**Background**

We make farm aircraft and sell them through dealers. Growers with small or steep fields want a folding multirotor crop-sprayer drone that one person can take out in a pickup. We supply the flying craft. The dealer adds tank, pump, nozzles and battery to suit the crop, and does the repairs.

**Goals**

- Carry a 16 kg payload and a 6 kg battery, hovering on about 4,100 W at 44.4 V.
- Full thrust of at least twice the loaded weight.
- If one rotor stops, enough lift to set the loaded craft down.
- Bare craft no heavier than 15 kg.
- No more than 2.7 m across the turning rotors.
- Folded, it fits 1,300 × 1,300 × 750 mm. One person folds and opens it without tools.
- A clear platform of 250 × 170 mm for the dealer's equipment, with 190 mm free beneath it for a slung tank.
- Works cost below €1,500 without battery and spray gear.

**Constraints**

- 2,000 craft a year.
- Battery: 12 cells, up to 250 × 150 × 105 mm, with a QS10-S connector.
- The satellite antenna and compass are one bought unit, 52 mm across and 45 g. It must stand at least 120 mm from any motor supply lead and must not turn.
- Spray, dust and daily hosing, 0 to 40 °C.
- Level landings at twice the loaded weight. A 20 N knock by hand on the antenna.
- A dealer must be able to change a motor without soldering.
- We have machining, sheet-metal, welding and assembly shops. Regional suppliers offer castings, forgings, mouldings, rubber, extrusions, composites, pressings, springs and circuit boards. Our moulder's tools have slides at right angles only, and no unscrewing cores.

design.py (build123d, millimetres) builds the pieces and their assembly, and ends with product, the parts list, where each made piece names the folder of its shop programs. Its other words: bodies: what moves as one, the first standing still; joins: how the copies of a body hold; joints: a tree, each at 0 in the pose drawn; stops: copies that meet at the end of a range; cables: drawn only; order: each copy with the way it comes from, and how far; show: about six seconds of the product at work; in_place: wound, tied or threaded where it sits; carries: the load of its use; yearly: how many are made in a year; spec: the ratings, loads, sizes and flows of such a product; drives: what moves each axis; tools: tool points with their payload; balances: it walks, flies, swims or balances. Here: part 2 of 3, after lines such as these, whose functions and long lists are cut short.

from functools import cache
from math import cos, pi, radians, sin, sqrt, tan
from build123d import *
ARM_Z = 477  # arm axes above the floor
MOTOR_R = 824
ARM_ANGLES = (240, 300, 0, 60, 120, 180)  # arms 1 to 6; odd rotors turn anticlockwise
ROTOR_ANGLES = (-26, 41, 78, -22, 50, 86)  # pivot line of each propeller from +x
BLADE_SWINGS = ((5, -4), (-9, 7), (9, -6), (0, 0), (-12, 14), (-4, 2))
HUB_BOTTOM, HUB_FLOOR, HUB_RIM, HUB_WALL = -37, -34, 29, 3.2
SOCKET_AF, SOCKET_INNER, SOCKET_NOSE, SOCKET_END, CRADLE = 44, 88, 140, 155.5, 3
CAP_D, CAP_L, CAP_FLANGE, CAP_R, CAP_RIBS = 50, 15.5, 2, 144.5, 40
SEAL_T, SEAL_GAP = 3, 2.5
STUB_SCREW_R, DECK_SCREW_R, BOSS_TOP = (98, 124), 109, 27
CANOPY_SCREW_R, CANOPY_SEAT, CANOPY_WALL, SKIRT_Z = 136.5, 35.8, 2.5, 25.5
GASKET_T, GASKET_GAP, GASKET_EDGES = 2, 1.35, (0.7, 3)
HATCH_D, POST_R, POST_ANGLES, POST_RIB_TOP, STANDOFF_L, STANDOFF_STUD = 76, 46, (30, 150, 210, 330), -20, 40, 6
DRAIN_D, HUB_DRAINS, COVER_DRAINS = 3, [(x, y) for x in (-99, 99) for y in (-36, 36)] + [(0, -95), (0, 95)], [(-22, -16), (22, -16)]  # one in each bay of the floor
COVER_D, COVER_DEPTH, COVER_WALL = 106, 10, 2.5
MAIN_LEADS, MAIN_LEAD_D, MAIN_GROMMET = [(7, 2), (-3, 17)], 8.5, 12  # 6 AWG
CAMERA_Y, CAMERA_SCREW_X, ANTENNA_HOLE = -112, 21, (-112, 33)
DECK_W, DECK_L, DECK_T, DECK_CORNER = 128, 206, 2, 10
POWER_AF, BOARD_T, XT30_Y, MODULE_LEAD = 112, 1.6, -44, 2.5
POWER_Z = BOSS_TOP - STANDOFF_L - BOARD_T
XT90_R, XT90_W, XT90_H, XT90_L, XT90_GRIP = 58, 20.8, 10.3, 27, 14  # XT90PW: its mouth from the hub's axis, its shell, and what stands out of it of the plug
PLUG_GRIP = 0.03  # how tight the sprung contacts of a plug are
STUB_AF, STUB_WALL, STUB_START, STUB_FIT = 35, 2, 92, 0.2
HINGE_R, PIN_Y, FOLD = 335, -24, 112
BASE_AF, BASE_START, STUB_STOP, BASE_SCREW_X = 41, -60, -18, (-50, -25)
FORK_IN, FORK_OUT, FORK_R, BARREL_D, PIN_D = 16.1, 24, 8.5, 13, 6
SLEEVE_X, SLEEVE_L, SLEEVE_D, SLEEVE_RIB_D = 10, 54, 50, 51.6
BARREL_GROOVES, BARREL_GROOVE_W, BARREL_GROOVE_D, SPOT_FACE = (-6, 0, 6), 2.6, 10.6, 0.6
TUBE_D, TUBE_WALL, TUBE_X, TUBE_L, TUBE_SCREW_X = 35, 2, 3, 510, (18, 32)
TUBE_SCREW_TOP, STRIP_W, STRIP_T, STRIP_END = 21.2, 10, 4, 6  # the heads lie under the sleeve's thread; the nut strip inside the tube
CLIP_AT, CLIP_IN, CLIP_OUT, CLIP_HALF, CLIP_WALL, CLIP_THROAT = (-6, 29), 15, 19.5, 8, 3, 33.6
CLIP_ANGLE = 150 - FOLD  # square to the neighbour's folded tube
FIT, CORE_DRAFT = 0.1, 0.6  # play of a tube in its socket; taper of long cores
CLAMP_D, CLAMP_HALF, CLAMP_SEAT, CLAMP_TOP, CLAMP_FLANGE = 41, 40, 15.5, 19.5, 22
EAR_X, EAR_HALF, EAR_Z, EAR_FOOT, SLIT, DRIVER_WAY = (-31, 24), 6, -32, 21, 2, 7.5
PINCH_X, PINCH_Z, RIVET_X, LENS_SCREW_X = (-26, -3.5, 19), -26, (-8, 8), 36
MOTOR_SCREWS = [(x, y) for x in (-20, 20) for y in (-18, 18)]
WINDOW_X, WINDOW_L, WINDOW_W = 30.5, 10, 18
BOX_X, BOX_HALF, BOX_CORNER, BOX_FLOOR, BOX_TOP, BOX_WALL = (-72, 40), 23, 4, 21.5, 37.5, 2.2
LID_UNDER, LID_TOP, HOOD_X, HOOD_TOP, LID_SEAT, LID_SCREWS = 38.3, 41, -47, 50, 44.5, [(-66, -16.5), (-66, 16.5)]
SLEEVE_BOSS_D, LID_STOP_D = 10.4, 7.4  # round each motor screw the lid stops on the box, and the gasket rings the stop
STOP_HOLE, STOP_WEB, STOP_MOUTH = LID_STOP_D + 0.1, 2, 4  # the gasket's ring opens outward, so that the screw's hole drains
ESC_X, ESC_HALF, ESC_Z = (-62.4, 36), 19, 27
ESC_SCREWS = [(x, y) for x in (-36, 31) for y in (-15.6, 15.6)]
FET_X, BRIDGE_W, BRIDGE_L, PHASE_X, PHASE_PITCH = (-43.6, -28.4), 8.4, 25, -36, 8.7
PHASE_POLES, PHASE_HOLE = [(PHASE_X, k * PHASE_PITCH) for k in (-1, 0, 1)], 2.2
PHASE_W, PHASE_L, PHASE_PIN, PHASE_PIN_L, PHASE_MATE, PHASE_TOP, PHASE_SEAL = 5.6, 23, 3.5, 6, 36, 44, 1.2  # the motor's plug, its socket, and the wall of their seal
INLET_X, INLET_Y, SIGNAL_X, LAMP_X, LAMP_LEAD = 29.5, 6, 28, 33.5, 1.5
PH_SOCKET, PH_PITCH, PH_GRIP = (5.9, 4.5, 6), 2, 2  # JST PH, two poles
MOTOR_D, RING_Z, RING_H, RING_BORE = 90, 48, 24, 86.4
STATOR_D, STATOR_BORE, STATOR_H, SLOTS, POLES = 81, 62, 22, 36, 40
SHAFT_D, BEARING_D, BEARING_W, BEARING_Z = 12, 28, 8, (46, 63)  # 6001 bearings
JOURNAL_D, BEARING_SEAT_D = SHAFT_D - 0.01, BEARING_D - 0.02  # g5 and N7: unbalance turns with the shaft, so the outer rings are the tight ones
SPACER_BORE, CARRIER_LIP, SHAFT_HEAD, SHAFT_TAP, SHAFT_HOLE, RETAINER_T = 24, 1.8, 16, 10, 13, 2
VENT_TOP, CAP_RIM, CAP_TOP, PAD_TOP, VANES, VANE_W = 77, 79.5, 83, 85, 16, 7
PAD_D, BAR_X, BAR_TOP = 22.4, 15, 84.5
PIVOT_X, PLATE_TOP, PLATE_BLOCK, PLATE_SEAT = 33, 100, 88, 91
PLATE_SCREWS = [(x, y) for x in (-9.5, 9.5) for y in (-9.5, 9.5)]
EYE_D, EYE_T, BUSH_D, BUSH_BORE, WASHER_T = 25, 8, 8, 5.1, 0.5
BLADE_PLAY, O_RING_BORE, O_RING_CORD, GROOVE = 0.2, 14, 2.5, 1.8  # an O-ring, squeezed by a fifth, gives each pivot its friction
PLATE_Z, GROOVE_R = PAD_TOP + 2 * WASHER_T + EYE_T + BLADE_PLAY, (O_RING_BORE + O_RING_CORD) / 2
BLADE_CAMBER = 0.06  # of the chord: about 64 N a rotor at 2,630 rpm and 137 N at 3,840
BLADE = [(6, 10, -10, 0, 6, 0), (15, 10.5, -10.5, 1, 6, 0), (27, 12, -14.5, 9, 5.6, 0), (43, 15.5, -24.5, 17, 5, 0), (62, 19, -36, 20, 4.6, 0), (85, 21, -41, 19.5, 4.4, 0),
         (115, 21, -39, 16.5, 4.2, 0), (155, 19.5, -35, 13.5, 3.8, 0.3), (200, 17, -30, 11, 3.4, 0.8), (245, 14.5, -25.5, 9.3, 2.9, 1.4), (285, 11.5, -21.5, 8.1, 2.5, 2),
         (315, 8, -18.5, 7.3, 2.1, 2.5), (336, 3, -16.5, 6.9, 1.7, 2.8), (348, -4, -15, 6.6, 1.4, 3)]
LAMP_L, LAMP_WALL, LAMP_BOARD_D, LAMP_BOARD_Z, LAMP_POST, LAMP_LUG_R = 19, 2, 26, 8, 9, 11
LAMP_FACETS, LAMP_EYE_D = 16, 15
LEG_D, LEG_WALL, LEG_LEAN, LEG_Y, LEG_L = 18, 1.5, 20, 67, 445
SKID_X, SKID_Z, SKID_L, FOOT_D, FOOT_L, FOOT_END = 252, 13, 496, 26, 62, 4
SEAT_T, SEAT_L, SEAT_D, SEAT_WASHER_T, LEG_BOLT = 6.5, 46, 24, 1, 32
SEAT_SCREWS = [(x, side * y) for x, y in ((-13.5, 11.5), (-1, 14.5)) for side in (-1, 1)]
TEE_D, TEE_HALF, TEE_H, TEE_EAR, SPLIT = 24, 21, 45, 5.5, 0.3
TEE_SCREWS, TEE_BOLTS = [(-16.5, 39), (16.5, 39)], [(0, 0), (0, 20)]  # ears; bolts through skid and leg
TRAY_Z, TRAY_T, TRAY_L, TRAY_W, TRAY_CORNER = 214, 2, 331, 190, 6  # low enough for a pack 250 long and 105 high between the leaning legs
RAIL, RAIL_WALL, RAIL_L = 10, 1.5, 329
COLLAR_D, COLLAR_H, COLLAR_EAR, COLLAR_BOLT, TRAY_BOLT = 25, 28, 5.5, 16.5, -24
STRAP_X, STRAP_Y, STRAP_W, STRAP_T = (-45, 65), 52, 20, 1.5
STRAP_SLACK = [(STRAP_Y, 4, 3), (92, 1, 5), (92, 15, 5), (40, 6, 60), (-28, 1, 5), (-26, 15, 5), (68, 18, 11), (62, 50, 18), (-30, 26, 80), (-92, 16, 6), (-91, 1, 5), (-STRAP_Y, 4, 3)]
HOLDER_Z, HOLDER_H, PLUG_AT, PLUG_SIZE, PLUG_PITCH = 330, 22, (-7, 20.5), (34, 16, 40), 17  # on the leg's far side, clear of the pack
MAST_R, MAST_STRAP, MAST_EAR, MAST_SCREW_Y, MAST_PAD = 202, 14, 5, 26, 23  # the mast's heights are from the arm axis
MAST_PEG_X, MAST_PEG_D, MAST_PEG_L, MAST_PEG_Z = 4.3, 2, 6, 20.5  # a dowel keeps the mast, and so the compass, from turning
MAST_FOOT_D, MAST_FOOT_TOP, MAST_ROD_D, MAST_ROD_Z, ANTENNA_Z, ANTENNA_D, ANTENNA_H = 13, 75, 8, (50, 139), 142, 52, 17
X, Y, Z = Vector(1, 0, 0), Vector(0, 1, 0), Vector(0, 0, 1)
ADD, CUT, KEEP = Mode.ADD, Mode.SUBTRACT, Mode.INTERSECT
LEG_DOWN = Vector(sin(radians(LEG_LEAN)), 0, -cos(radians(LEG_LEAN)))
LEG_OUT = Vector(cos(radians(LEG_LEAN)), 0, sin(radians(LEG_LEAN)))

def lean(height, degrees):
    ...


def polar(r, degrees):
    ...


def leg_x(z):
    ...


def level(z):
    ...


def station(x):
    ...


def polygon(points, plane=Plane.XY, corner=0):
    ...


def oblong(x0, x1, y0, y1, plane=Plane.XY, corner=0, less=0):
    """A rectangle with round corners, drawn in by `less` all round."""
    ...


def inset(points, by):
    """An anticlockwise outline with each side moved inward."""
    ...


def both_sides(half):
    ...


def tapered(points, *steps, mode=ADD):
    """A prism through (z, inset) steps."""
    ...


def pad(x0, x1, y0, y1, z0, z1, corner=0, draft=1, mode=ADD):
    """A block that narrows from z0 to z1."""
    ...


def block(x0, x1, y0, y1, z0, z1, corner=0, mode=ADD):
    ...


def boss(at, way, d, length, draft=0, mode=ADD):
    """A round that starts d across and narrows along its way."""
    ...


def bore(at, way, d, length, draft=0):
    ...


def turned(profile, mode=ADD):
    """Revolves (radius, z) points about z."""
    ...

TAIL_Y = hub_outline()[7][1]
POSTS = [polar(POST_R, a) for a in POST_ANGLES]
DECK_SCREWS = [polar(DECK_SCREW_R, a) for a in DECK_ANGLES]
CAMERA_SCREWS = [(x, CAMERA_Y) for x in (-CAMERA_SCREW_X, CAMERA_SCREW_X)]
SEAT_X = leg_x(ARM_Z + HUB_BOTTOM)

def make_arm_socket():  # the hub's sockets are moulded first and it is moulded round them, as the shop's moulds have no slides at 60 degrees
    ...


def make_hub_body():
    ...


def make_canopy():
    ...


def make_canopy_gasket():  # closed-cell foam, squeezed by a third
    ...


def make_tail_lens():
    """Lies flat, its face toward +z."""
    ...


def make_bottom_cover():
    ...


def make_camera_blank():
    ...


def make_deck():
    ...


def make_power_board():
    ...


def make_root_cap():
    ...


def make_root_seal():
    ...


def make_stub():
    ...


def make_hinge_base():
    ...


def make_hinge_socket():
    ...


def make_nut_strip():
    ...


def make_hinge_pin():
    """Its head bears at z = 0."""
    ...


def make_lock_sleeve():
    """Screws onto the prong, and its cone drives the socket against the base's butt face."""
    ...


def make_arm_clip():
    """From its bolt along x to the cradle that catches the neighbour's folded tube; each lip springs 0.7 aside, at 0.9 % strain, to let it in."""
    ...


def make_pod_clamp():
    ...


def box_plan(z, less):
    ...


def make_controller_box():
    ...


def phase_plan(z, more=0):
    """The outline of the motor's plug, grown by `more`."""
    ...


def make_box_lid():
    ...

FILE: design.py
def make_box_gasket():
    """Runs round the rim, and passes inboard of each motor screw."""
    with BuildSketch() as plan:
        add(box_plan(0, 0.2))
        add(box_plan(0, BOX_WALL - 0.15), mode=CUT)
        with Locations(*MOTOR_SCREWS):
            Circle(STOP_HOLE / 2 + STOP_WEB)
            Circle(STOP_HOLE / 2, mode=CUT)
        add(box_plan(0, 0.2), mode=KEEP)
        with Locations(*[(x, y / abs(y) * BOX_HALF) for x, y in MOTOR_SCREWS]):
            Rectangle(STOP_MOUTH, STOP_HOLE, mode=CUT)
        fillet([v for v in plan.vertices() if abs(v.Y) > BOX_HALF - BOX_WALL and any(abs(v.X - x) < STOP_HOLE for x, _ in MOTOR_SCREWS)], 0.5)
    with BuildPart() as gasket:
        extrude(plan.sketch, 1)
    return gasket.part


def make_phase_grommet():
    """A collar in the lid's slot, squeezed by a fifth round the motor's plug."""
    with BuildPart() as grommet:
        extrude(phase_plan(LID_UNDER, PHASE_SEAL - 0.1), LID_TOP - LID_UNDER)
        extrude(phase_plan(LID_UNDER, 2 * PHASE_SEAL), -PHASE_SEAL)
        extrude(phase_plan(LID_TOP, -0.1), LID_UNDER - PHASE_SEAL - LID_TOP, mode=CUT)
    return grommet.part


def make_lead_grommet():
    """Shuts the window in the box's floor, and grips the leads that come up from the tube."""
    sides = (WINDOW_X - WINDOW_L / 2, WINDOW_X + WINDOW_L / 2, -WINDOW_W / 2, WINDOW_W / 2)
    with BuildPart() as grommet:
        extrude(oblong(*sides, level(CLAMP_TOP), 3.5, -0.3), BOX_FLOOR - CLAMP_TOP)
        extrude(oblong(*sides, level(BOX_FLOOR), 3.5, -0.8), 1.5)
        for x, y, d in ((INLET_X, INLET_Y, 3.5), (INLET_X, -INLET_Y, 3.5), (SIGNAL_X, 0, 2.5), (LAMP_X, LAMP_LEAD, 1.3), (LAMP_X, -LAMP_LEAD, 1.3)):
            bore((x, y, CLAMP_TOP), Z, d, 5)
    return grommet.part


def make_controller_board():
    with BuildPart() as board:
        block(*ESC_X, -ESC_HALF, ESC_HALF, 0, BOARD_T)
        for places, d in ((MOTOR_SCREWS, SLEEVE_BOSS_D), (LID_SCREWS, LID_STOP_D + 0.2)):  # clear of the box's bosses
            with Locations(*places):
                bore((0, 0, 0), Z, d + 1.6, BOARD_T)
        with Locations(*ESC_SCREWS):
            bore((0, 0, 0), Z, 2.7, BOARD_T)
        with Locations(*PHASE_POLES):
            bore((0, 0, 0), Z, PHASE_HOLE, BOARD_T)
    return board.part


WINDOW_ANGLES = (0, 60, 120, 240, 300)
DRAIN_ANGLES, DRAIN_R, GUTTER_W, GUTTER_H = (*WINDOW_ANGLES, 155), 25, 4, 1.5  # one in each bay of the carrier, the last beside the motor's plug


def carrier_casting(stock=0):
    """stock: what is left on the stator's seat, the foot and the bearings' bore for turning."""
    seat, rim, top, bore_r = STATOR_BORE / 2, MOTOR_D / 2 - 0.5, BEARING_Z[1] + BEARING_W, BEARING_SEAT_D / 2
    foot, floor, ring_top = LID_TOP - stock, LID_TOP + 2.5, RING_Z + STATOR_H
    inside = [(SPACER_BORE / 2, top + CARRIER_LIP), (SPACER_BORE / 2, top), (bore_r, top), (bore_r, LID_TOP + 0.5), (bore_r + 0.5, LID_TOP)] if not stock else [(11.2, top + CARRIER_LIP), (11.4, top - stock), (bore_r - 1.3, top - stock), (bore_r - stock, foot)]
    outside = [(seat, RING_Z), (seat, ring_top - 0.5), (seat - 0.5, ring_top)] if not stock else [(seat + 1.3, RING_Z + stock), (seat + 0.9, RING_Z + stock), (seat + 0.3, ring_top)]
    with BuildPart() as carrier:
        turned([*inside, (seat - 2 * stock, foot), (seat + 2, LID_TOP + 0.4), (rim - 0.6, LID_TOP + 1.5), (rim, LID_TOP + 2.2), (rim - 0.15, RING_Z - 0.8), (rim - 1.8, RING_Z - 0.8), (rim - 2, floor + 1), (seat + 1.5, floor + 0.5),
                *([] if stock else [(seat + 1.3, RING_Z)]), *outside, (seat - 2.2, ring_top), (seat - 3, floor + 0.8), (seat - 3.8, floor), (18.4, floor), (17.6, floor + 0.8), (16.8, top + CARRIER_LIP)])
        with Locations(*MOTOR_SCREWS):
            boss((0, 0, floor - 0.5), Z, 8, 11, 2)
        with Locations(*[Rot(0, 0, Vector(at).get_signed_angle(X)) for at in MOTOR_SCREWS + [(0, 1), (0, -1)]]):
            add(carrier_rib())
        with Locations(*[Rot(0, 0, angle) for angle in WINDOW_ANGLES]):  # air passes here
            add(carrier_window(), mode=CUT)
        with Locations(*[Rot(0, 0, angle) for angle in DRAIN_ANGLES]):
            add(carrier_drain(), mode=CUT)
            add(carrier_gutter(), mode=CUT)
        add(carrier_slot(), mode=CUT)
    return carrier.part


@cache
def carrier_rib():
    with BuildPart() as rib:
        pad(16, STATOR_BORE / 2 - 1.2, -1.4, 1.4, LID_TOP + 2, RING_Z + 5.5, draft=2)
    return rib.part


@cache
def carrier_window():
    with BuildPart() as window:
        revolve(polygon([(33.4, LID_TOP - 1), (41, LID_TOP - 1), (41.4, LID_TOP + 4.5), (33, LID_TOP + 4.5)], Plane.XZ).rotate(Axis.Z, -22), Axis.Z, 44)
    return window.part


@cache
def carrier_drain():  # lets out what comes in by the rotor cap's vents
    with BuildPart() as drain:
        boss((DRAIN_R, 0, LID_TOP + GUTTER_H), Z, DRAIN_D, 3, -10)
    return drain.part


@cache
def carrier_gutter():  # leads a drain out over the lid
    with BuildPart() as gutter:
        pad(DRAIN_R - GUTTER_W / 2, 40, -GUTTER_W / 2, GUTTER_W / 2, LID_TOP + GUTTER_H, LID_TOP - 1, 1.5, -10)
    return gutter.part


@cache
def carrier_slot():  # the motor's plug is bonded in it
    with BuildPart() as slot:
        loft([phase_plan(LID_TOP, 0.02), phase_plan(LID_TOP + 4.5, 0.18)], ruled=True)
    return slot.part


def make_stator_carrier():
    with BuildPart() as carrier:
        add(carrier_casting())
        with Locations(*MOTOR_SCREWS):
            bore((0, 0, LID_TOP), Z, 4, 13.1)
    return carrier.part


def plain_ring(inside, outside, high):
    with BuildPart() as ring:
        turned([(inside / 2, 0), (outside / 2 - 0.3, 0), (outside / 2, 0.3), (outside / 2, high - 0.3), (outside / 2 - 0.3, high), (inside / 2, high)])
    return ring.part


SPACER_L = BEARING_Z[1] - BEARING_Z[0] - BEARING_W


def make_bearing_spacer():
    return plain_ring(SPACER_BORE, BEARING_D - FIT, SPACER_L)


def make_shaft_spacer():  # takes the shaft screw's pull past the balls
    return plain_ring(SHAFT_D + FIT, SHAFT_HEAD, SPACER_L)


SPIGOT_R = RING_BORE / 2 - 0.03
HUB_FOOT = BEARING_Z[1] + BEARING_W


def cap_casting(stock=0):
    """stock: what is left on the spigot, the hub and its bore for turning."""
    r, foot, ring_top = MOTOR_D / 2, RING_Z + STATOR_H, RING_Z + RING_H
    with BuildPart() as vane:
        turned([(41, VENT_TOP + 1.5), (r - 1, VENT_TOP + 1.5), (r, VENT_TOP), (r - 0.15, ring_top - stock), (SPIGOT_R + stock * 1.2, ring_top - stock), (SPIGOT_R + stock, foot + 0.3), (SPIGOT_R + stock - 0.3, foot), (41.4, foot)])
        pad(35, 50, -VANE_W / 2, VANE_W / 2, VENT_TOP + 2, foot - 1, draft=2.5, mode=KEEP)
    with BuildPart() as cap:
        hole = [(SHAFT_D / 2, HUB_FOOT), (SHAFT_D / 2, CAP_TOP - 0.4), (SHAFT_D / 2 + 0.4, CAP_TOP)] if not stock else [(SHAFT_D / 2 - 1.2, HUB_FOOT - stock), (SHAFT_D / 2 - stock, CAP_TOP - 1), (SHAFT_D / 2, CAP_TOP - 0.4), (SHAFT_D / 2 + 0.4, CAP_TOP)]
        turned([*hole, (28, CAP_TOP), (r - 0.9, CAP_RIM + 0.6), (r - 0.1, CAP_RIM), (r, VENT_TOP), (r - 2.2, VENT_TOP), (r - 2.6, VENT_TOP + 0.8), (27.5, CAP_TOP - 2.5), (11.4, CAP_TOP - 2.5), (10.6, CAP_TOP - 3.3), (10.3, HUB_FOOT + 3), (8.2, HUB_FOOT + 3), (8, HUB_FOOT - stock)])
        for side in (-1, 1):  # a bar runs in from each pad
            pad(*sorted((side * BAR_X, side * PIVOT_X)), 0.4 - PAD_D / 2, PAD_D / 2 - 0.4, CAP_TOP - 2, BAR_TOP, 1.5, 3)
        with PolarLocations(PIVOT_X, 2):  # pads for the blades
            boss((0, 0, CAP_RIM), Z, PAD_D, PAD_TOP - CAP_RIM, 2)
            bore((0, 0, VENT_TOP), Z, 15.6, 5.3, 4)
            boss((0, 0, PAD_TOP - 2), -Z, 10, 9, 3)
        with Locations(*PLATE_SCREWS):
            boss((0, 0, CAP_TOP - 2), -Z, 7.4, 6, 3)
        with PolarLocations(0, VANES, 180 / VANES):
            add(vane.part)
    return cap.part


def make_rotor_cap():
    with BuildPart() as cap:
        add(cap_casting())
        with PolarLocations(PIVOT_X, 2):
            bore((0, 0, PAD_TOP), -Z, 5, 12)
        with Locations(*PLATE_SCREWS):
            bore((0, 0, CAP_TOP), -Z, 3, 8.1)
    return cap.part


SHAFT_FOOT = BEARING_Z[0] + 0.4  # the shaft ends short, so that its screw, at 3 N m, clamps the inner rings
SHAFT_PRESS = 0.02  # 92 MPa of hoop stress in the cap's hub; the shaft's head and screw clamp the hub as well


def make_motor_shaft():
    r, seat, head = JOURNAL_D / 2, (SHAFT_D + SHAFT_PRESS) / 2, SHAFT_HEAD / 2
    with BuildPart() as shaft:
        turned([(0, SHAFT_FOOT), (r - 0.5, SHAFT_FOOT), (r, SHAFT_FOOT + 0.5), (r, HUB_FOOT + 0.5), (seat, HUB_FOOT + 1.5), (seat, CAP_TOP), (head, CAP_TOP), (head, PAD_TOP + 0.5), (head - 0.5, PAD_TOP + 1), (0, PAD_TOP + 1)])
        bore((0, 0, SHAFT_FOOT), Z, 5, SHAFT_TAP)
        bore((0, 0, SHAFT_FOOT), Z, 4.2, SHAFT_HOLE)
    return shaft.part


def make_propeller_plate():
    centre = both_sides([(11, -16), (18, -11.5), (18, 11.5), (11, 16)])
    with BuildPart() as plate:
        loft([oblong(-PIVOT_X - 11.5, PIVOT_X + 11.5, -11.5, 11.5, level(z), 11.4, less) for z, less in ((PLATE_Z, 0), (PLATE_Z + 3, 0.15), (PLATE_TOP, 3.5))], ruled=True)
        tapered(centre, (PLATE_BLOCK, 0.25), (PLATE_Z, 0), (PLATE_TOP - 1, 0.2), (PLATE_TOP, 1.2))
        boss((0, 0, PLATE_BLOCK), -Z, 21, PLATE_BLOCK - CAP_TOP, 3)
        with Locations(*PLATE_SCREWS):
            boss((0, 0, PLATE_BLOCK), -Z, 7.6, PLATE_BLOCK - CAP_TOP, 3)
            bore((0, 0, PLATE_TOP), -Z, 6.8, PLATE_TOP - PLATE_SEAT, 2.5)
            bore((0, 0, PLATE_SEAT), -Z, 4.1, PLATE_SEAT - CAP_TOP, 2.5)
        bore((0, 0, CAP_TOP), Z, 16.5, 4, 3)  # pilot on the shaft's head
        bore((0, 0, PLATE_TOP), -Z, 15, 11, 3)
        for side in (-1, 1):
            bore((side * PIVOT_X, 0, PLATE_TOP), -Z, 5.8, PLATE_TOP - PLATE_Z, 3)
            for x0, x1, y0, y1 in ((-4.3, 4.3, 9.3, 13.7), (9.3, 15.5, -4.3, 4.3)):  # lightening pockets
                pad(*sorted((side * x0, side * x1)), *sorted((side * y0, side * y1)), PLATE_TOP, PLATE_SEAT, 1.5, 3, CUT)
    return plate.part


def blade_line(row, u):
    """The point of a blade section's camber line at u of its chord, as (y, z)."""
    x, front, back, pitch, _, rise = row
    y = front + (back - front) * u
    return y, rise + lean(y, pitch) + 4 * BLADE_CAMBER * min(max(x - 15, 0) / 77, 1) * (front - back) * u * (1 - u)


def blade_section(row):
    def skin(u, side):
        y, z = blade_line(row, u)
        full = max(0, 1 - (row[0] - 6) / 45)  # the neck is an ellipse, which thins to an aerofoil
        shape = full * 2 * sqrt(u * (1 - u)) + (1 - full) * 2.6 * sqrt(u) * (1 - u)
        return y, z + side * (0.4 + (row[4] / 2 - 0.4) * shape)

    shares = (0, 0.03, 0.1, 0.22, 0.38, 0.55, 0.72, 0.88, 1)
    with BuildSketch(station(row[0])) as section:
        with BuildLine():
            for side in (-1, 1):
                add(Edge.make_spline([Vector(skin(u, side)) for u in shares], parameters=list(range(len(shares)))))
            for u in (0, 1):
                Line(skin(u, -1), skin(u, 1))
        make_face()
    return section.sketch


@cache
def make_blade_ccw():
    half = EYE_T / 2
    with BuildPart() as blade:
        loft([blade_section(row) for row in BLADE])
        turned([(0, -half), (EYE_D / 2 - 0.1, -half), (EYE_D / 2, 0), (EYE_D / 2 - 0.1, half), (0, half)])
        bore((0, 0, -half), Z, BUSH_D, EYE_T)
        for side in (-1, 1):  # grooves that core the eye; the upper one takes the O-ring
            turned([(GROOVE_R + way * wide, side * z) for way, wide, z in ((-1, 1.55, half), (1, 1.55, half), (1, 1.35, half - GROOVE), (-1, 1.35, half - GROOVE))], CUT)
    return blade.part


def make_blade_cw():
    with BuildPart() as blade:
        add(make_blade_ccw())
        mirror(about=Plane.XZ, mode=Mode.REPLACE)
    return blade.part


def make_pivot_bush():
    return plain_ring(BUSH_BORE, BUSH_D - BLADE_PLAY, PLATE_Z - PAD_TOP)


def make_tip_lens():
    """Its mouth is at z = 0, and its tab points to -y."""
    r, w = CLAMP_D / 2, LAMP_WALL
    with BuildPart() as room:
        turned([(0, 0), (r - w, 0), (r - w - 0.6, LAMP_L - 8), (11.9, LAMP_L - w), (0, LAMP_L - w)])
        pad(-6, 6, EAR_Z + w, -r - 0.5, 0, 9, 1.5, 2)
    with BuildPart() as lug:
        turned([(LAMP_LUG_R, -7.5), (TUBE_D / 2 - 0.3, -7.5), (TUBE_D / 2 - 0.05, 0), (r - 1, 0), (r - 1.7, LAMP_L - 7.5), (13.1, LAMP_L - 2), (LAMP_LUG_R - 0.3, LAMP_L - 2)])
        pad(9, 25, -3, 3, LAMP_L, -8, mode=KEEP)
    with BuildPart() as lens:
        turned([(0, 0), (r, 0), (r - 0.9, LAMP_L), (0, LAMP_L)])
        tapered([polar(12.8, 360 * (k + 0.5) / LAMP_FACETS) for k in range(LAMP_FACETS)], (LAMP_L + 0.1, 0.1), (-1, -LAMP_L), mode=KEEP)
        boss((0, 0, LAMP_L), Z, LAMP_EYE_D, 0.6, 45)
        pad(-8, 8, EAR_Z, -r + 4, 0, 11, 3, 3)
        add(room.part, mode=CUT)
        with PolarLocations(0, 2):
            add(lug.part)
        for side in (-1, 1):
            boss((0, side * LAMP_POST, LAMP_BOARD_Z), Z, 4.6, LAMP_L - 1 - LAMP_BOARD_Z, -1)
            bore((0, side * LAMP_POST, LAMP_BOARD_Z), Z, 1.9, 6)
            bore((0, 0, LENS_SCREW_X - CLAMP_HALF), X * side, 1.9, 20)
    return lens.part


def make_light_board():
    with BuildPart() as board:
        boss((0, 0, 0), Z, LAMP_BOARD_D, BOARD_T)
        block(0.9 - LAMP_LUG_R, LAMP_LUG_R - 0.9, -LAMP_BOARD_D, LAMP_BOARD_D, 0, BOARD_T, mode=KEEP)
        for side in (-1, 1):
            bore((0, side * LAMP_POST, 0), Z, 2.4, BOARD_T)
    return board.part


# ---------------------------------------------------------------- landing gear and mast
def seat_casting():
    """The hub's underside is at z = 0; the casting is drawn along the leg."""
    across = Plane(origin=LEG_DOWN * -12, x_dir=LEG_OUT, z_dir=-LEG_DOWN)
    with BuildPart() as seat:
        loft([oblong(-18.5, 13.5, -21.3, 21.3, across.offset(-down), 7, lean(down, 1)) for down in (0, 30)], ruled=True)
        block(-40, 40, -30, 30, -SEAT_T, 0, mode=KEEP)
        boss(LEG_DOWN * SEAT_L, -LEG_DOWN, SEAT_D - 0.8, SEAT_L + 6, -1.2)
        block(-40, 40, -30, 30, 0, 20, mode=CUT)
        bore(LEG_DOWN * SEAT_L, -LEG_DOWN, LEG_D - 0.4, SEAT_L + 8, 1)  # cored, and drilled to size
    return seat.part


def make_leg_seat():
    with BuildPart() as seat:
        add(seat_casting())
        bore(LEG_DOWN * SEAT_L, -LEG_DOWN, LEG_D + FIT, SEAT_L + 8)
        bore(LEG_DOWN * LEG_BOLT - LEG_OUT * 20, LEG_OUT, 4.2, 40)
        with Locations(*SEAT_SCREWS):
            bore((0, 0, 0), -Z, 4, SEAT_T)
    return seat.part


LEG_HOLES = [(LEG_BOLT, 4.2), ((ARM_Z + HUB_BOTTOM - SKID_Z) / cos(radians(LEG_LEAN)) - TEE_BOLTS[1][1], 3.2)]


def make_leg():
    """Hangs along -z from its mitred top."""
    with BuildPart() as leg:
        boss((0, 0, 5), -Z, LEG_D, LEG_L + 5)
        bore((0, 0, 5), -Z, LEG_D - 2 * LEG_WALL, LEG_L + 5)
        split(bisect_by=Plane(origin=(0, 0, 0), z_dir=(sin(radians(LEG_LEAN)), 0, cos(radians(LEG_LEAN)))), keep=Keep.BOTTOM)
        for s, d in LEG_HOLES:
            bore((-LEG_D, 0, -s), X, d, 2 * LEG_D)
    return leg.part


def make_skid():
    with BuildPart() as skid:
        boss((0, -SKID_L / 2, 0), Y, LEG_D, SKID_L)
        bore((0, -SKID_L / 2, 0), Y, LEG_D - 2 * LEG_WALL, SKID_L)
        for y in (-LEG_Y, LEG_Y):
            bore((-LEG_D, y, 0), X, 3.2, 2 * LEG_D)
    return skid.part


def make_tee_half():
    """Its split face is at z = SPLIT; the skid lies along x and the leg along y."""
    with BuildPart() as tee:
        boss((-TEE_HALF, 0, 0), X, TEE_D, 2 * TEE_HALF)
        boss((0, 0, 0), Y, TEE_D - 0.2, TEE_H)
        (left, y), (right, _) = TEE_SCREWS
        pad(left - 4.4, right + 4.4, y - 4.4, y + 4.4, 0, TEE_EAR, 4, 2)
        tapered([(-TEE_HALF + 3, 5), (TEE_HALF - 3, 5), (TEE_HALF - 3, 11), (11, 22), (-11, 22), (-TEE_HALF + 3, 11)], (0, 0), (2.5, 0.1))
        with Locations(*TEE_BOLTS):
            boss((0, 0, TEE_D / 2 + 0.3), -Z, 8, 2.5, -5)
        pad(-TEE_HALF, TEE_HALF, -20, TEE_H, SPLIT, 15, draft=1.5, mode=KEEP)
        bore((-TEE_HALF, 0, 0), X, LEG_D, 2 * TEE_HALF)
        bore((0, 0, 0), Y, LEG_D, TEE_H)
        with Locations(*TEE_SCREWS, *TEE_BOLTS):
            bore((0, 0, 0), Z, 3.4, TEE_D)
    return tee.part


def make_skid_foot():
    r, inside = FOOT_D / 2, LEG_D / 2 - 0.25
    with BuildPart() as foot:
        turned([(0, FOOT_END), (r - 2, FOOT_END), (r, FOOT_END - 2), (r, FOOT_END - FOOT_L + 12), (r - 2, FOOT_END - FOOT_L), (inside + 0.6, FOOT_END - FOOT_L), (inside, FOOT_END - FOOT_L + 1), (inside, 0), (0, 0)])
    return foot.part


COLLAR_BOLTS = [LEG_DOWN * -s + LEG_OUT * COLLAR_BOLT for s in (2.5, 14.5)]


COLLAR_WAIST, NUT_FLOOR = 14, 4


def collar_moulding():
    """Stands on the tray, with the leg's axis through its origin."""
    side = Plane.XZ
    with BuildPart() as clamp:
        boss(LEG_DOWN * 8, -LEG_DOWN, COLLAR_D, COLLAR_H + 18)
        ear = oblong(8, COLLAR_BOLT + 4.5, -2.5, 19.5, Plane(origin=(0, 0, 0), x_dir=LEG_OUT, z_dir=-Y), 4)
        extrude(ear, COLLAR_EAR, taper=2, both=True)
        extrude(oblong(TRAY_BOLT - 6, TRAY_BOLT + 6, -4, COLLAR_H - 8, side, 3), COLLAR_EAR, taper=1, both=True)
        block(TRAY_BOLT, -10, -1.5, 1.5, 0, COLLAR_H - 8.5)
        for way in (1, -1):  # the nut's pocket
            extrude(oblong(TRAY_BOLT - 3.55, TRAY_BOLT + 3.55, NUT_FLOOR, COLLAR_H - 11, side), way * COLLAR_EAR, taper=-0.6, mode=CUT)
        block(-40, 40, -20, 20, 0, COLLAR_H, mode=KEEP)
        for way in (LEG_DOWN, -LEG_DOWN):
            waist = Plane(origin=LEG_DOWN * -COLLAR_WAIST, x_dir=LEG_OUT, z_dir=way)
            bore(waist.origin, way, LEG_D - 0.7, 25, -CORE_DRAFT)  # cored, and drilled to size
            extrude(oblong(0, 30, -0.75, 0.75, waist), 25, taper=-CORE_DRAFT, mode=CUT)
        for at in COLLAR_BOLTS:
            bore(at - Y * 10, Y, 3.4, 20)
    return clamp.part


def make_tray_clamp():
    with BuildPart() as clamp:
        add(collar_moulding())
        bore(LEG_DOWN * 10, -LEG_DOWN, LEG_D, COLLAR_H + 22)
        bore((TRAY_BOLT, 0, 0), Z, 4.5, NUT_FLOOR + 1)
    return clamp.part


def make_plug_holder():
    """The leg runs along z; the battery plug lies in the pocket at +y."""
    half, (x, y), (wide, thick, _) = HOLDER_H / 2, PLUG_AT, PLUG_SIZE
    with BuildPart() as upper:
        boss((0, 0, 0), Z, COLLAR_D - 0.6, half, 1)
        pad(8, COLLAR_BOLT + 4.5, -COLLAR_EAR + 1, COLLAR_EAR - 1, 0, 5.5, 1, 1)
        pad(x - wide / 2 - 2.4, x + wide / 2 + 2.4, 9.5, y + thick / 2 + 2.4, 0, half, 2.5, 1)
        bore((0, 0, 0), Z, LEG_D, half, -CORE_DRAFT)
        pad(0, 30, -0.75, 0.75, 0, half, draft=-1, mode=CUT)
        pad(x - wide / 2 - FIT, x + wide / 2 + FIT, y - thick / 2 - FIT, y + thick / 2 + FIT, 0, half, 1, -CORE_DRAFT, CUT)
    with BuildPart() as holder:
        add([upper.part, upper.part.mirror(Plane.XY)])
        for side in (-1, 1):
            boss((COLLAR_BOLT, side * 2, 0), Y * side, 7, COLLAR_EAR - 2)
        bore((COLLAR_BOLT, -10, 0), Y, 3.4, 20)
    return holder.part


TRAY_BOLT_X = leg_x(TRAY_Z) + TRAY_BOLT
TRAY_PLAN = both_sides([(TRAY_L / 2 - 20, -TRAY_W / 2), (TRAY_L / 2, -TRAY_W / 2 + 16), (TRAY_L / 2, TRAY_W / 2 - 16), (TRAY_L / 2 - 20, TRAY_W / 2)])
# slots as (x, y, length, width, angle): strap slots, then rows of vents
TRAY_SLOTS = ([(x, side * STRAP_Y, STRAP_W + 6, 4, 0) for x in STRAP_X for side in (-1, 1)]
              + [(x, y, 26, 5, 90) for x in range(-126, 127, 18) for y in (-22, 22)] + [(x, side * 84, 22, 4, 0) for x in range(-112, 113, 32) for side in (-1, 1)])


def make_tray():
    with BuildPart() as tray:
        extrude(polygon(TRAY_PLAN, corner=TRAY_CORNER), TRAY_T)
        with BuildSketch():
            for x, y, length, width, angle in TRAY_SLOTS:
                with Locations((x, y)):
                    SlotOverall(length, width, rotation=angle)
            with GridLocations(2 * TRAY_BOLT_X, 2 * LEG_Y, 2, 2):
                Circle(4.5 / 2)
        extrude(amount=TRAY_T, mode=CUT)
    return tray.part


def make_rail():
    with BuildPart() as rail:
        extrude(oblong(-RAIL / 2, RAIL / 2, -RAIL / 2, RAIL / 2, Plane.YZ, 1), RAIL_L / 2, both=True)
        extrude(oblong(-RAIL / 2, RAIL / 2, -RAIL / 2, RAIL / 2, Plane.YZ, less=RAIL_WALL), RAIL_L / 2, both=True, mode=CUT)
        for side in (-1, 1):
            bore((side * TRAY_BOLT_X, 0, -RAIL), Z, 4.5, 2 * RAIL)
    return rail.part


def make_mast_clamp():
    """One half of the strap round the stub, which lies along x."""
    half, flat, w = STUB_AF / 2, lean(STUB_AF / 2, 22.5), 3
    with BuildPart() as clamp:
        extrude(polygon(both_sides([(MAST_SCREW_Y + 4.5, SPLIT), (MAST_SCREW_Y + 4.3, MAST_EAR), (half + w + 0.2, MAST_EAR), (half + w, flat + 1.2), (flat - 1.3, MAST_PAD)]), station(-10)), 20)
        pad(-MAST_STRAP / 2, MAST_STRAP / 2, -MAST_SCREW_Y - 5, MAST_SCREW_Y + 5, 0, MAST_PAD, 3, 1, KEEP)
        extrude(polygon(both_sides([(half + 0.2, 0), (half, flat), (flat, half)]), station(-10)), 20, mode=CUT)
        for side in (-1, 1):
            bore((0, side * MAST_SCREW_Y, 0), Z, 3.4, MAST_EAR)
        bore((0, 0, half), Z, 4.5, 10)
        bore((0, 0, half), Z, 9.6, 2.6, 45)
        bore((MAST_PEG_X, 0, MAST_PEG_Z), Z, MAST_PEG_D + FIT, MAST_PAD - MAST_PEG_Z)
    return clamp.part


def make_mast_foot():
    r, high, deep = MAST_FOOT_D / 2, MAST_FOOT_TOP - MAST_PAD, MAST_ROD_Z[0] - MAST_PAD
    with BuildPart() as foot:
        turned([(0, 0), (r - 0.4, 0), (r, 0.4), (r, high - 8), (r - 1.2, high), (MAST_ROD_D / 2, high), (MAST_ROD_D / 2, deep), (0, deep)])
        bore((0, 0, 0), Z, 4, 9)
        bore((0, 0, 0), Z, 3.3, 12)
        bore((MAST_PEG_X, 0, 0), Z, MAST_PEG_D + FIT, MAST_PEG_Z + MAST_PEG_L - MAST_PAD + 0.3)
    return foot.part


SEAT_PROFILE = [(17.6, 0), (18, -0.4), (18, -2), (9, -3.5), (6, -7), (6, -14.6), (5.6, -15)]

def make_antenna_seat():
    """The antenna stands on z = 0."""
    deep = MAST_ROD_Z[1] - ANTENNA_Z
    with BuildPart() as seat:
        turned([(0, 0), *SEAT_PROFILE, (MAST_ROD_D / 2, SEAT_PROFILE[-1][1]), (MAST_ROD_D / 2, deep), (0, deep)])
    return seat.part


# ---------------------------------------------------------------- bought parts
def socket_key(z, across, depth):
    extrude(polygon([polar(across / sqrt(3), 60 * k) for k in range(6)], level(z)), -depth, mode=CUT)


def shank(d, length):
    return [(0, -length), (0.38 * d, -length), (d / 2, -length + 0.12 * d)]


def make_button_screw(d, length):  # ISO 7380
    r, high = 0.95 * d, 0.55 * d
    with BuildPart() as screw:
        with BuildSketch(Plane.XZ):
            with BuildLine():
                Polyline((0.42 * d, high), (0, high), *shank(d, length), (d / 2, 0), (r, 0), (r, 0.15 * high))
                RadiusArc((r, 0.15 * high), (0.42 * d, high), -1.1 * d)
            make_face()
        revolve(axis=Axis.Z)
        socket_key(high, {2.5: 1.5, 3: 2, 4: 2.5, 5: 3}[d], 0.6 * high)
    return screw.part


def make_cap_screw(d, length):  # ISO 4762
    r = {2.5: 2.25, 3: 2.75, 4: 3.5}[d]
    with BuildPart() as screw:
        turned([*shank(d, length), (d / 2, 0), (r, 0), (r, 0.9 * d), (0.9 * r, d), (0, d)])
        socket_key(d, {2.5: 2, 3: 2.5, 4: 3}[d], 0.55 * d)
    return screw.part


def make_countersunk_screw(d, length):  # ISO 10642
    with BuildPart() as screw:
        turned([*shank(d, length), (d / 2, -0.62 * d), (1.12 * d, 0), (0, 0)])
        socket_key(0, {3: 2, 4: 2.5}[d], 0.4 * d)
    return screw.part


def make_set_screw(d, length):  # ISO 4026
    with BuildPart() as screw:
        turned([*shank(d, length), (d / 2, 0), (0, 0)])
        socket_key(0, d / 2, 0.65 * d)
    return screw.part


def make_tapping_screw(d, length):
    r, high = 0.95 * d, 0.83 * d
    with BuildPart() as screw:
        turned([(0, -length), (0.1 * d, -length), (d / 2, 0.8 * d - length), (d / 2, 0), (r, 0), (r, 0.58 * high), (0.65 * r, high), (0, high)])
        block(-d / 2, d / 2, -0.1 * d, 0.1 * d, high / 2, high, mode=CUT)
        block(-0.1 * d, 0.1 * d, -d / 2, d / 2, high / 2, high, mode=CUT)
    return screw.part


def make_lock_nut(d):  # ISO 10511
    across, high, overall = {3: (5.5, 2.4, 4), 4: (7, 3.2, 5), 5: (8, 4.7, 6.2)}[d]
    with BuildPart() as nut:
        extrude(polygon([polar(across / sqrt(3), 60 * k) for k in range(6)]), high)
        boss((0, 0, high), Z, 0.94 * across, overall - high, 15)
        bore((0, 0, 0), Z, d, overall)
    return nut.part


def make_ring(inside, outside, z0, z1, edge=0):
    """Washers, inserts, bearing rings and the mast's rod."""
    with BuildPart() as ring:
        turned([(inside / 2, z0), (outside / 2, z0), (outside / 2, z1), (inside / 2, z1)])
        if edge:
            chamfer(ring.edges().filter_by(GeomType.CIRCLE), edge)
    return ring.part


def make_o_ring():
    with BuildPart() as ring:
        Torus(GROOVE_R, O_RING_CORD / 2)
    return ring.part


def make_grommet(inside, hole, wall):
    with BuildPart() as grommet:
        r, lip = hole / 2, hole / 2 + 1.5
        turned([(inside / 2, -1.5), (lip - 0.5, -1.5), (lip, 0), (r, 0), (r, wall), (lip, wall), (lip - 0.5, wall + 1.5), (inside / 2, wall + 1.5)])
    return grommet.part


def make_arm_tube():
    with BuildPart() as tube:
        boss((0, 0, 0), X, TUBE_D, TUBE_L)
        bore((0, 0, 0), X, TUBE_D - 2 * TUBE_WALL, TUBE_L)
        for x in TUBE_HOLES:
            bore((x, 0, 0), -Y, 3.1, TUBE_D)
    return tube.part


TUBE_HOLES = [x - TUBE_X for x in TUBE_SCREW_X] + [MOTOR_R + RIVET_X[0] - HINGE_R - TUBE_X]


def make_stator_core():
    r = STATOR_D / 2
    with BuildPart() as core:
        with BuildSketch():
            Circle(r)
            Circle(r - 1, mode=CUT)
            with PolarLocations(r, SLOTS, 180 / SLOTS):
                Rectangle(4, 1.6, mode=CUT)
            Circle(STATOR_BORE / 2 + 2.4)
            with PolarLocations(r - 4.2, SLOTS):
                Rectangle(7.4, 2.6)
            Circle(STATOR_BORE / 2 + 0.03, mode=CUT)
        extrude(amount=STATOR_H)
    return core.part


def make_stator_winding():
    inner, outer = STATOR_BORE / 2 + 2.6, STATOR_D / 2 - 1.3
    with BuildPart() as coil:
        extrude(oblong(-2.75, 2.75, -2.5, STATOR_H + 2.5, station(inner), 2), outer - inner)
        block(0, 50, -1.35, 1.35, 0, STATOR_H, mode=CUT)
    with BuildPart() as winding:
        with PolarLocations(0, SLOTS):
            add(coil.part)
        turned([(inner + 1, -2.6), (outer - 1, -2.6), (outer - 1, -1.4), (inner + 1, -1.4)])  # the links between the coils
    return winding.part


def make_magnet_ring():
    with BuildPart() as ring:
        turned([(RING_BORE / 2, 0), (MOTOR_D / 2, 0), (MOTOR_D / 2, RING_H), (RING_BORE / 2, RING_H)])
        with BuildSketch():
            with PolarLocations(STATOR_D / 2 + 0.4, POLES):
                Rectangle(2.5, 5.4, align=(Align.MIN, Align.CENTER))
        extrude(amount=STATOR_H - 0.2)
    return ring.part


def make_thermal_pad():
    with BuildPart() as sheet:
        block(FET_X[0] - BRIDGE_W / 2, FET_X[1] + BRIDGE_W / 2, -BRIDGE_L / 2, BRIDGE_L / 2, 0, 1.2, 1.5)
        block(PHASE_X - 2.8, PHASE_X + 2.8, -PHASE_PITCH - 2.5, PHASE_PITCH + 2.5, 0, 1.2, 2, CUT)  # clears the socket's pins
    return sheet.part


def make_case(wide, long, high, sockets=()):
    """An avionics unit, with its keyed sockets as (x, y) on its sides."""
    with BuildPart() as case:
        block(-wide / 2, wide / 2, -long / 2, long / 2, 0, high, 3)
        chamfer(case.edges().group_by(Axis.Z)[-1], 1)
        for x, y in sockets:
            dx, dy = (1, 3.5) if abs(x) == wide / 2 else (3.5, 1)
            block(x - dx, x + dx, y - dy, y + dy, PORT_Z - 2, PORT_Z + 2)
    return case.part


PORT_Z = 5
FLIGHT_SIZE, MODULE_SIZE, RECEIVER_SIZE, CAN_SIZE, STATUS_SIZE = (48, 72, 22), (54, 34, 15), (30, 36, 11), (24, 32, 10), (22, 18, 9)
MODULE_AT, RECEIVER_AT, CAN_AT = (0, -76), (-17, 76), (17, 76)


XT90_SHELL = [(-XT90_W / 2, 0), (XT90_W / 2 - 3, 0), (XT90_W / 2, 3), (XT90_W / 2, XT90_H - 3), (XT90_W / 2 - 3, XT90_H), (-XT90_W / 2, XT90_H)]  # the chamfers key it, and mark minus


def make_xt90_socket():
    with BuildPart() as socket:
        extrude(polygon(XT90_SHELL, station(-XT90_L)), XT90_L)
        extrude(polygon(inset(XT90_SHELL, 1), station(-10.2)), 10.2, mode=CUT)
    return socket.part


def make_xt90_plug():
    with BuildPart() as plug:
        extrude(polygon(XT90_SHELL, Plane.YZ), XT90_GRIP)
        extrude(polygon(inset(XT90_SHELL, 1 - PLUG_GRIP / 2), station(-10)), 10)
    return plug.part


def make_phase_socket():
    with BuildPart() as socket:
        extrude(phase_plan(PHASE_MATE), ESC_Z + BOARD_T - PHASE_MATE)
        with Locations(*PHASE_POLES):
            bore((0, 0, PHASE_MATE), -Z, PHASE_PIN - PLUG_GRIP, PHASE_PIN_L + 0.4)
    return socket.part


def make_phase_plug():
    with BuildPart() as plug:
        loft([phase_plan(PHASE_MATE, -0.5), phase_plan(PHASE_MATE + 1), phase_plan(PHASE_TOP)], ruled=True)
        with Locations(*PHASE_POLES):
            boss((0, 0, PHASE_MATE), -Z, PHASE_PIN, PHASE_PIN_L - 1)
            boss((0, 0, PHASE_MATE - PHASE_PIN_L + 1), -Z, PHASE_PIN, 1, 30)
    return plug.part


def ph_plan(z, less):
    wide, thick, _ = PH_SOCKET
    return oblong(-wide / 2, wide / 2, -thick / 2, thick / 2, level(z), less=less)


def make_light_socket():
    high = PH_SOCKET[2]
    with BuildPart() as socket:
        extrude(ph_plan(0, 0), high)
        extrude(ph_plan(1.2, 0.6), high, mode=CUT)
    return socket.part


def make_light_plug():
    high = PH_SOCKET[2]
    with BuildPart() as plug:
        extrude(ph_plan(1.4, 0.6 - PLUG_GRIP / 2), high - 1.4)
        extrude(ph_plan(high, 0), PH_GRIP)
    return plug.part


def make_standoff():
    with BuildPart() as standoff:
        extrude(polygon([polar(5.5 / sqrt(3), 60 * k) for k in range(6)]), STANDOFF_L)
        turned([*shank(3, STANDOFF_STUD), (1.5, 0), (0, 0)])
        bore((0, 0, STANDOFF_L), -Z, 3, STANDOFF_STUD + 2)
    return standoff.part


def make_dowel(d, length):  # ISO 2338
    with BuildPart() as dowel:
        turned([(0, 0), (d / 2 - 0.1, 0), (d / 2, 0.35), (d / 2, length - 0.35), (d / 2 - 0.1, length), (0, length)])
    return dowel.part


PLUG_TOP = PLUG_SIZE[2] / 2 - 4


def make_battery_plug():
    wide, thick, long = PLUG_SIZE
    with BuildPart() as plug:
        block(-wide / 2, wide / 2, -thick / 2, thick / 2, PLUG_TOP - long, PLUG_TOP, 1)
        block(-wide / 2 + 1.5, wide / 2 - 1.5, -thick / 2 + 1.5, thick / 2 - 1.5, PLUG_TOP - long, PLUG_TOP - long + 15, 1, CUT)
        for side in (-1, 1):
            boss((side * PLUG_PITCH / 2, 0, PLUG_TOP - long + 15), -Z, 10, 14)
    return plug.part


def make_antenna():
    r = ANTENNA_D / 2
    with BuildPart() as antenna:
        turned([(0, 0), (r - 2, 0), (r, 2), (r, ANTENNA_H - 5), (r - 3, ANTENNA_H - 1.5), (r - 10, ANTENNA_H), (0, ANTENNA_H)])
    return antenna.part


def make_strap():
    """A closed, slack loop, captive in two slots of the tray, whose top is at z = 0."""
    corners = [*STRAP_SLACK, *[(y, -TRAY_T - STRAP_T / 2, STRAP_T) for y in (-STRAP_Y, STRAP_Y)]]
    with BuildSketch(Plane.YZ) as loop:
        Polygon(*[(y, z) for y, z, _ in corners], align=None)
        for y, z, radius in corners:
            fillet(loop.vertices().sort_by_distance((y, z))[0], radius)
        inside = offset(loop.sketch_local, -STRAP_T / 2, mode=Mode.PRIVATE)
        offset(amount=STRAP_T / 2)
        add(inside, mode=CUT)
    with BuildPart() as strap:
        extrude(loop.sketch, STRAP_W / 2, both=True)
    return strap.part


# ---------------------------------------------------------------- places
def facing(at, way):
    """The place of a screw, nut or round piece whose z points along way."""
    return Plane(origin=at, z_dir=way).location


HUB = Pos(0, 0, ARM_Z)
ALONG = Plane.YZ.location  # z along the arm
ARMS = [HUB * Rot(0, 0, angle) for angle in ARM_ANGLES]
HINGES = [arm * Pos(HINGE_R, 0, 0) for arm in ARMS]
PODS = [arm * Pos(MOTOR_R, 0, 0) for arm in ARMS]
ROTORS = [pod * Rot(0, 0, turn - angle) for pod, turn, angle in zip(PODS, ROTOR_ANGLES, ARM_ANGLES)]
PIVOTS = [rotor * Rot(0, 0, turn) * Pos(PIVOT_X, 0, 0) for rotor in ROTORS for turn in (0, 180)]
BLADES = [pivot * Pos(0, 0, PAD_TOP + WASHER_T + EYE_T / 2) * Rot(0, 0, swing) for pivot, swing in zip(PIVOTS, sum(BLADE_SWINGS, ()))]
LAMPS = [pod * Pos(CLAMP_HALF, 0, 0) * ALONG for pod in PODS]
LAMP_BACK = Pos(0, 0, LAMP_BOARD_Z - BOARD_T) * Rot(180, 0, 0)
SIDES = [Rot(0, 0, turn) * Pos(0, y, 0) for turn in (0, 180) for y in (LEG_Y, -LEG_Y)]  # x points outward at each leg
SEATS = [side * Pos(SEAT_X, 0, ARM_Z + HUB_BOTTOM) for side in SIDES]
COLLARS = [side * Pos(leg_x(TRAY_Z), 0, TRAY_Z) for side in SIDES]
TEES = [side * Plane(origin=(SKID_X, 0, SKID_Z), x_dir=Y, z_dir=LEG_OUT).location for side in SIDES]
HOLDER = SIDES[0] * Pos(leg_x(HOLDER_Z), 0, HOLDER_Z) * Rot(0, -LEG_LEAN, 0)
MAST = ARMS[5] * Pos(MAST_R, 0, 0)
TAIL = HUB * Plane(origin=(0, TAIL_Y - 3.7, 0), x_dir=-X, z_dir=Y).location
DECK = HUB * Pos(0, 0, BOSS_TOP + DECK_T)
SEAT_BOLT_R = SEAT_D / 2 - 0.4 + lean(SEAT_L - LEG_BOLT, 1.2) + 0.08
FLIGHT_PORTS = [(side * FLIGHT_SIZE[0] / 2, y) for side in (-1, 1) for y in (-24, 0, 12, 24)] + [(x, side * FLIGHT_SIZE[1] / 2) for x in (-17, 17) for side in (-1, 1)]

if __name__ == "__main__":
    stub, root_cap, root_seal, hinge_base, hinge_socket = make_stub(), make_root_cap(), make_root_seal(), make_hinge_base(), make_hinge_socket()
    hinge_pin, lock_sleeve, arm_clip, arm_tube = make_hinge_pin(), make_lock_sleeve(), make_arm_clip(), make_arm_tube()
    pod_clamp, box, lid, box_gasket, phase_grommet = make_pod_clamp(), make_controller_box(), make_box_lid(), make_box_gasket(), make_phase_grommet()
    controller, thermal_pad, tip_lens, light_board = make_controller_board(), make_thermal_pad(), make_tip_lens(), make_light_board()
    carrier, spacer, core, winding, magnets = make_stator_carrier(), make_bearing_spacer(), make_stator_core(), make_stator_winding(), make_magnet_ring()
    rotor_cap, shaft, plate, bush, blade_ccw, blade_cw = make_rotor_cap(), make_motor_shaft(), make_propeller_plate(), make_pivot_bush(), make_blade_ccw(), make_blade_cw()
    seat, leg, skid, tee, foot, collar, rail, strap = make_leg_seat(), make_leg(), make_skid(), make_tee_half(), make_skid_foot(), make_tray_clamp(), make_rail(), make_strap()
    mast_clamp, xt90_socket, xt90_plug, main_grommet = make_mast_clamp(), make_xt90_socket(), make_xt90_plug(), make_grommet(MAIN_LEAD_D, MAIN_GROMMET, COVER_WALL)
    phase_socket, phase_plug, light_socket, light_plug, standoff = make_phase_socket(), make_phase_plug(), make_light_socket(), make_light_plug(), make_standoff()
    inner_ring, outer_ring = make_ring(SHAFT_D, 17.1, 0, BEARING_W, 0.3), make_ring(17.3, BEARING_D, 0, BEARING_W, 0.3)
    retainer, blade_washer = make_ring(5.3, 15, -RETAINER_T, 0), make_ring(BUSH_D + 0.1, 22, 0, WASHER_T)
    insert_m3, arm_socket, nut_strip, shaft_spacer, lead_grommet = make_ring(3, 4, -5, 0), make_arm_socket(), make_nut_strip(), make_shaft_spacer(), make_lead_grommet()
    o_ring, seat_washer, sealing_washer = make_o_ring(), make_ring(4.3, 12, 0, SEAT_WASHER_T), make_ring(3.05, 6, 0, WASHER_T)
    button, cap, tapping, nut = cache(make_button_screw), cache(make_cap_screw), cache(make_tapping_screw), cache(make_lock_nut)
    tube_screw, set_screw = make_countersunk_screw(3, 10), make_set_screw(3, 5)

    assembly = Compound(children=[
        HUB * make_hub_body(),  # Hub body-1
        *[arm * arm_socket for arm in ARMS],  # Arm socket
        HUB * make_canopy(),  # Canopy-1
        HUB * Pos(0, 0, HUB_RIM - (GASKET_T - GASKET_GAP) / 2) * make_canopy_gasket(),  # Canopy gasket-1
        *[arm * Pos(CANOPY_SCREW_R, 0, CANOPY_SEAT) * sealing_washer for arm in ARMS],  # Canopy washer
        *[arm * Pos(CANOPY_SCREW_R, 0, CANOPY_SEAT + WASHER_T) * button(3, 14) for arm in ARMS],  # Canopy screw
        *[HUB * Pos(*at, BOSS_TOP) * insert_m3 for at in [polar(CANOPY_SCREW_R, a) for a in ARM_ANGLES] + DECK_SCREWS],  # Hub insert
        *[HUB * Pos(*at, POWER_Z) * insert_m3 for at in POSTS],  # Post insert
        TAIL * make_tail_lens(),  # Tail lens-1
        TAIL * facing((0, 15, -1.4), -Z) * make_case(*STATUS_SIZE),  # Status light-1
        HUB * Pos(0, 0, HUB_BOTTOM) * make_bottom_cover(),  # Bottom cover-1
        HUB * Pos(0, CAMERA_Y, HUB_BOTTOM) * make_camera_blank(),  # Camera blank-1
        *[HUB * facing((*at, HUB_BOTTOM - COVER_WALL), -Z) * tapping(2.9, 9.5) for at in POSTS + CAMERA_SCREWS],  # Cover screw
        *[HUB * Pos(*at, HUB_BOTTOM - COVER_DEPTH) * main_grommet for at in MAIN_LEADS],  # Battery lead grommet
        HUB * Pos(*ANTENNA_HOLE, HUB_BOTTOM) * make_grommet(3.5, 7, HUB_FLOOR - HUB_BOTTOM),  # Antenna lead grommet-1
        HUB * Pos(0, 0, POWER_Z) * make_power_board(),  # Power board-1
        *[HUB * Pos(*at, POWER_Z + BOARD_T) * standoff for at in POSTS],  # Standoff
        *[arm * Pos(XT90_R, 0, POWER_Z + BOARD_T) * xt90_socket for arm in ARMS],  # Arm power socket
        *[arm * Pos(XT90_R, 0, POWER_Z + BOARD_T) * xt90_plug for arm in ARMS],  # Arm power plug
        HUB * Pos(0, 0, BOSS_TOP) * make_deck(),  # Deck-1
        *[DECK * Pos(*at) * button(3, 6) for at in DECK_SCREWS + POSTS],  # Deck screw
        DECK * make_case(*FLIGHT_SIZE, FLIGHT_PORTS),  # Flight controller-1
        DECK * Pos(*MODULE_AT) * make_case(*MODULE_SIZE, [(x, MODULE_SIZE[1] / 2) for x in (0, 17)]),  # Power module-1
        DECK * Pos(*RECEIVER_AT) * make_case(*RECEIVER_SIZE, [(0, -RECEIVER_SIZE[1] / 2)]),  # Receiver-1
        DECK * Pos(*CAN_AT) * make_case(*CAN_SIZE, [(0, -CAN_SIZE[1] / 2), (0, CAN_SIZE[1] / 2)]),  # CAN hub-1
        *[arm * Pos(STUB_START, 0, 0) * stub for arm in ARMS],  # Stub
        *[arm * facing(X * x + way * SOCKET_AF / 2, way) * button(4, 10) for arm in ARMS for way in (Z, -Z) for x in STUB_SCREW_R],  # Stub screw
        *[arm * Pos(SOCKET_END - (SEAL_T - SEAL_GAP) / 2, 0, 0) * ALONG * root_seal for arm in ARMS],  # Root seal
        *[arm * Pos(CAP_R, 0, 0) * ALONG * root_cap for arm in ARMS],  # Root cap
        *[hinge * hinge_base for hinge in HINGES],  # Hinge base
        *[hinge * facing(X * x + way * (BASE_AF / 2 - SPOT_FACE), way) * button(3, 8) for hinge in HINGES for way in (Z, -Z, Y, -Y) for x in BASE_SCREW_X],  # Hinge screw
        *[hinge * Pos(0, PIN_Y, FORK_OUT) * hinge_pin for hinge in HINGES],  # Hinge pin
        *[hinge * facing((0, PIN_Y, -FORK_OUT), -Z) * nut(5) for hinge in HINGES],  # Hinge nut
        *[hinge * Pos(*CLIP_AT) * Rot(0, 0, CLIP_ANGLE) * arm_clip for hinge in HINGES],  # Arm clip
        *[hinge * Pos(*CLIP_AT, CLIP_OUT) * button(4, 45) for hinge in HINGES],  # Clip bolt
        *[hinge * facing((*CLIP_AT, -CLIP_OUT), -Z) * nut(4) for hinge in HINGES],  # Clip nut
        *[hinge * hinge_socket for hinge in HINGES],  # Hinge socket
        *[hinge * Pos(SLEEVE_X, 0, 0) * ALONG * lock_sleeve for hinge in HINGES],  # Lock sleeve
        *[hinge * Pos(TUBE_X, 0, 0) * arm_tube for hinge in HINGES],  # Arm tube
        *[hinge * nut_strip for hinge in HINGES],  # Nut strip
        *[hinge * facing((x, -TUBE_SCREW_TOP, 0), -Y) * tube_screw for hinge in HINGES for x in TUBE_SCREW_X],  # Tube screw
        *[pod * pod_clamp for pod in PODS],  # Pod clamp
        *[pod * facing((x, -EAR_HALF, PINCH_Z), -Y) * button(4, 12) for pod in PODS for x in PINCH_X],  # Pinch screw
        *[pod * facing((RIVET_X[0], 0.3 - CLAMP_D / 2, 0), -Y) * set_screw for pod in PODS],  # Locating screw
        *[pod * box for pod in PODS],  # Controller box
        *[pod * lead_grommet for pod in PODS],  # Lead grommet
        *[pod * Pos(0, 0, ESC_Z - 1.1) * thermal_pad for pod in PODS],  # Thermal pad
        *[pod * Pos(0, 0, ESC_Z) * controller for pod in PODS],  # Controller board
        *[pod * phase_socket for pod in PODS],  # Phase socket
        *[pod * Pos(*at, ESC_Z + BOARD_T) * cap(2.5, 5) for pod in PODS for at in ESC_SCREWS],  # Controller screw
        *[pod * Pos(0, 0, BOX_TOP - 0.1) * box_gasket for pod in PODS],  # Box gasket
        *[pod * lid for pod in PODS],  # Box lid
        *[pod * phase_grommet for pod in PODS],  # Phase grommet
        *[pod * Pos(*at, LID_SEAT) * sealing_washer for pod in PODS for at in LID_SCREWS],  # Lid washer
        *[pod * Pos(*at, LID_SEAT + WASHER_T) * cap(3, 14) for pod in PODS for at in LID_SCREWS],  # Lid screw
        *[pod * facing((*at, CLAMP_SEAT), -Z) * cap(4, 35) for pod in PODS for at in MOTOR_SCREWS],  # Motor screw
        *[lamp * tip_lens for lamp in LAMPS],  # Tip lens
        *[lamp * Pos(0, 0, LAMP_BOARD_Z - BOARD_T) * light_board for lamp in LAMPS],  # Light board
        *[lamp * LAMP_BACK * light_socket for lamp in LAMPS],  # Light socket
        *[lamp * LAMP_BACK * light_plug for lamp in LAMPS],  # Light plug
        *[lamp * facing((0, y, LAMP_BOARD_Z - BOARD_T), -Z) * tapping(2.2, 6.5) for lamp in LAMPS for y in (-LAMP_POST, LAMP_POST)],  # Light board screw
        *[pod * facing(X * LENS_SCREW_X + way * CLAMP_D / 2, way) * tapping(2.2, 9.5) for pod in PODS for way in (Y, -Y)],  # Lens screw
        *[pod * carrier for pod in PODS],  # Stator carrier
        *[pod * Pos(0, 0, RING_Z) * core for pod in PODS],  # Stator core
        *[pod * Pos(0, 0, RING_Z) * winding for pod in PODS],  # Stator winding
        *[pod * phase_plug for pod in PODS],  # Phase plug
        *[pod * Pos(0, 0, z) * outer_ring for pod in PODS for z in BEARING_Z],  # Bearing outer ring
        *[pod * Pos(0, 0, z) * inner_ring for pod in PODS for z in BEARING_Z],  # Bearing inner ring
        *[pod * Pos(0, 0, BEARING_Z[0] + BEARING_W) * spacer for pod in PODS],  # Bearing spacer
        *[rotor * rotor_cap for rotor in ROTORS],  # Rotor cap
        *[rotor * Pos(0, 0, RING_Z) * magnets for rotor in ROTORS],  # Magnet ring
        *[rotor * shaft for rotor in ROTORS],  # Motor shaft
        *[rotor * Pos(0, 0, BEARING_Z[0] + BEARING_W) * shaft_spacer for rotor in ROTORS],  # Shaft spacer
        *[rotor * Pos(0, 0, BEARING_Z[0]) * retainer for rotor in ROTORS],  # Shaft washer
        *[rotor * facing((0, 0, BEARING_Z[0] - RETAINER_T), -Z) * button(5, 10) for rotor in ROTORS],  # Shaft screw
        *[rotor * plate for rotor in ROTORS],  # Propeller plate
        *[rotor * Pos(*at, PLATE_SEAT) * cap(3, 16) for rotor in ROTORS for at in PLATE_SCREWS],  # Plate screw
        *[pivot * Pos(0, 0, PAD_TOP) * bush for pivot in PIVOTS],  # Pivot bush
        *[pivot * Pos(0, 0, z) * blade_washer for pivot in PIVOTS for z in (PAD_TOP, PLATE_Z - WASHER_T)],  # Blade washer
        *[pivot * Pos(0, 0, PLATE_Z - WASHER_T - (GROOVE + BLADE_PLAY) / 2) * o_ring for pivot in PIVOTS],  # Friction ring
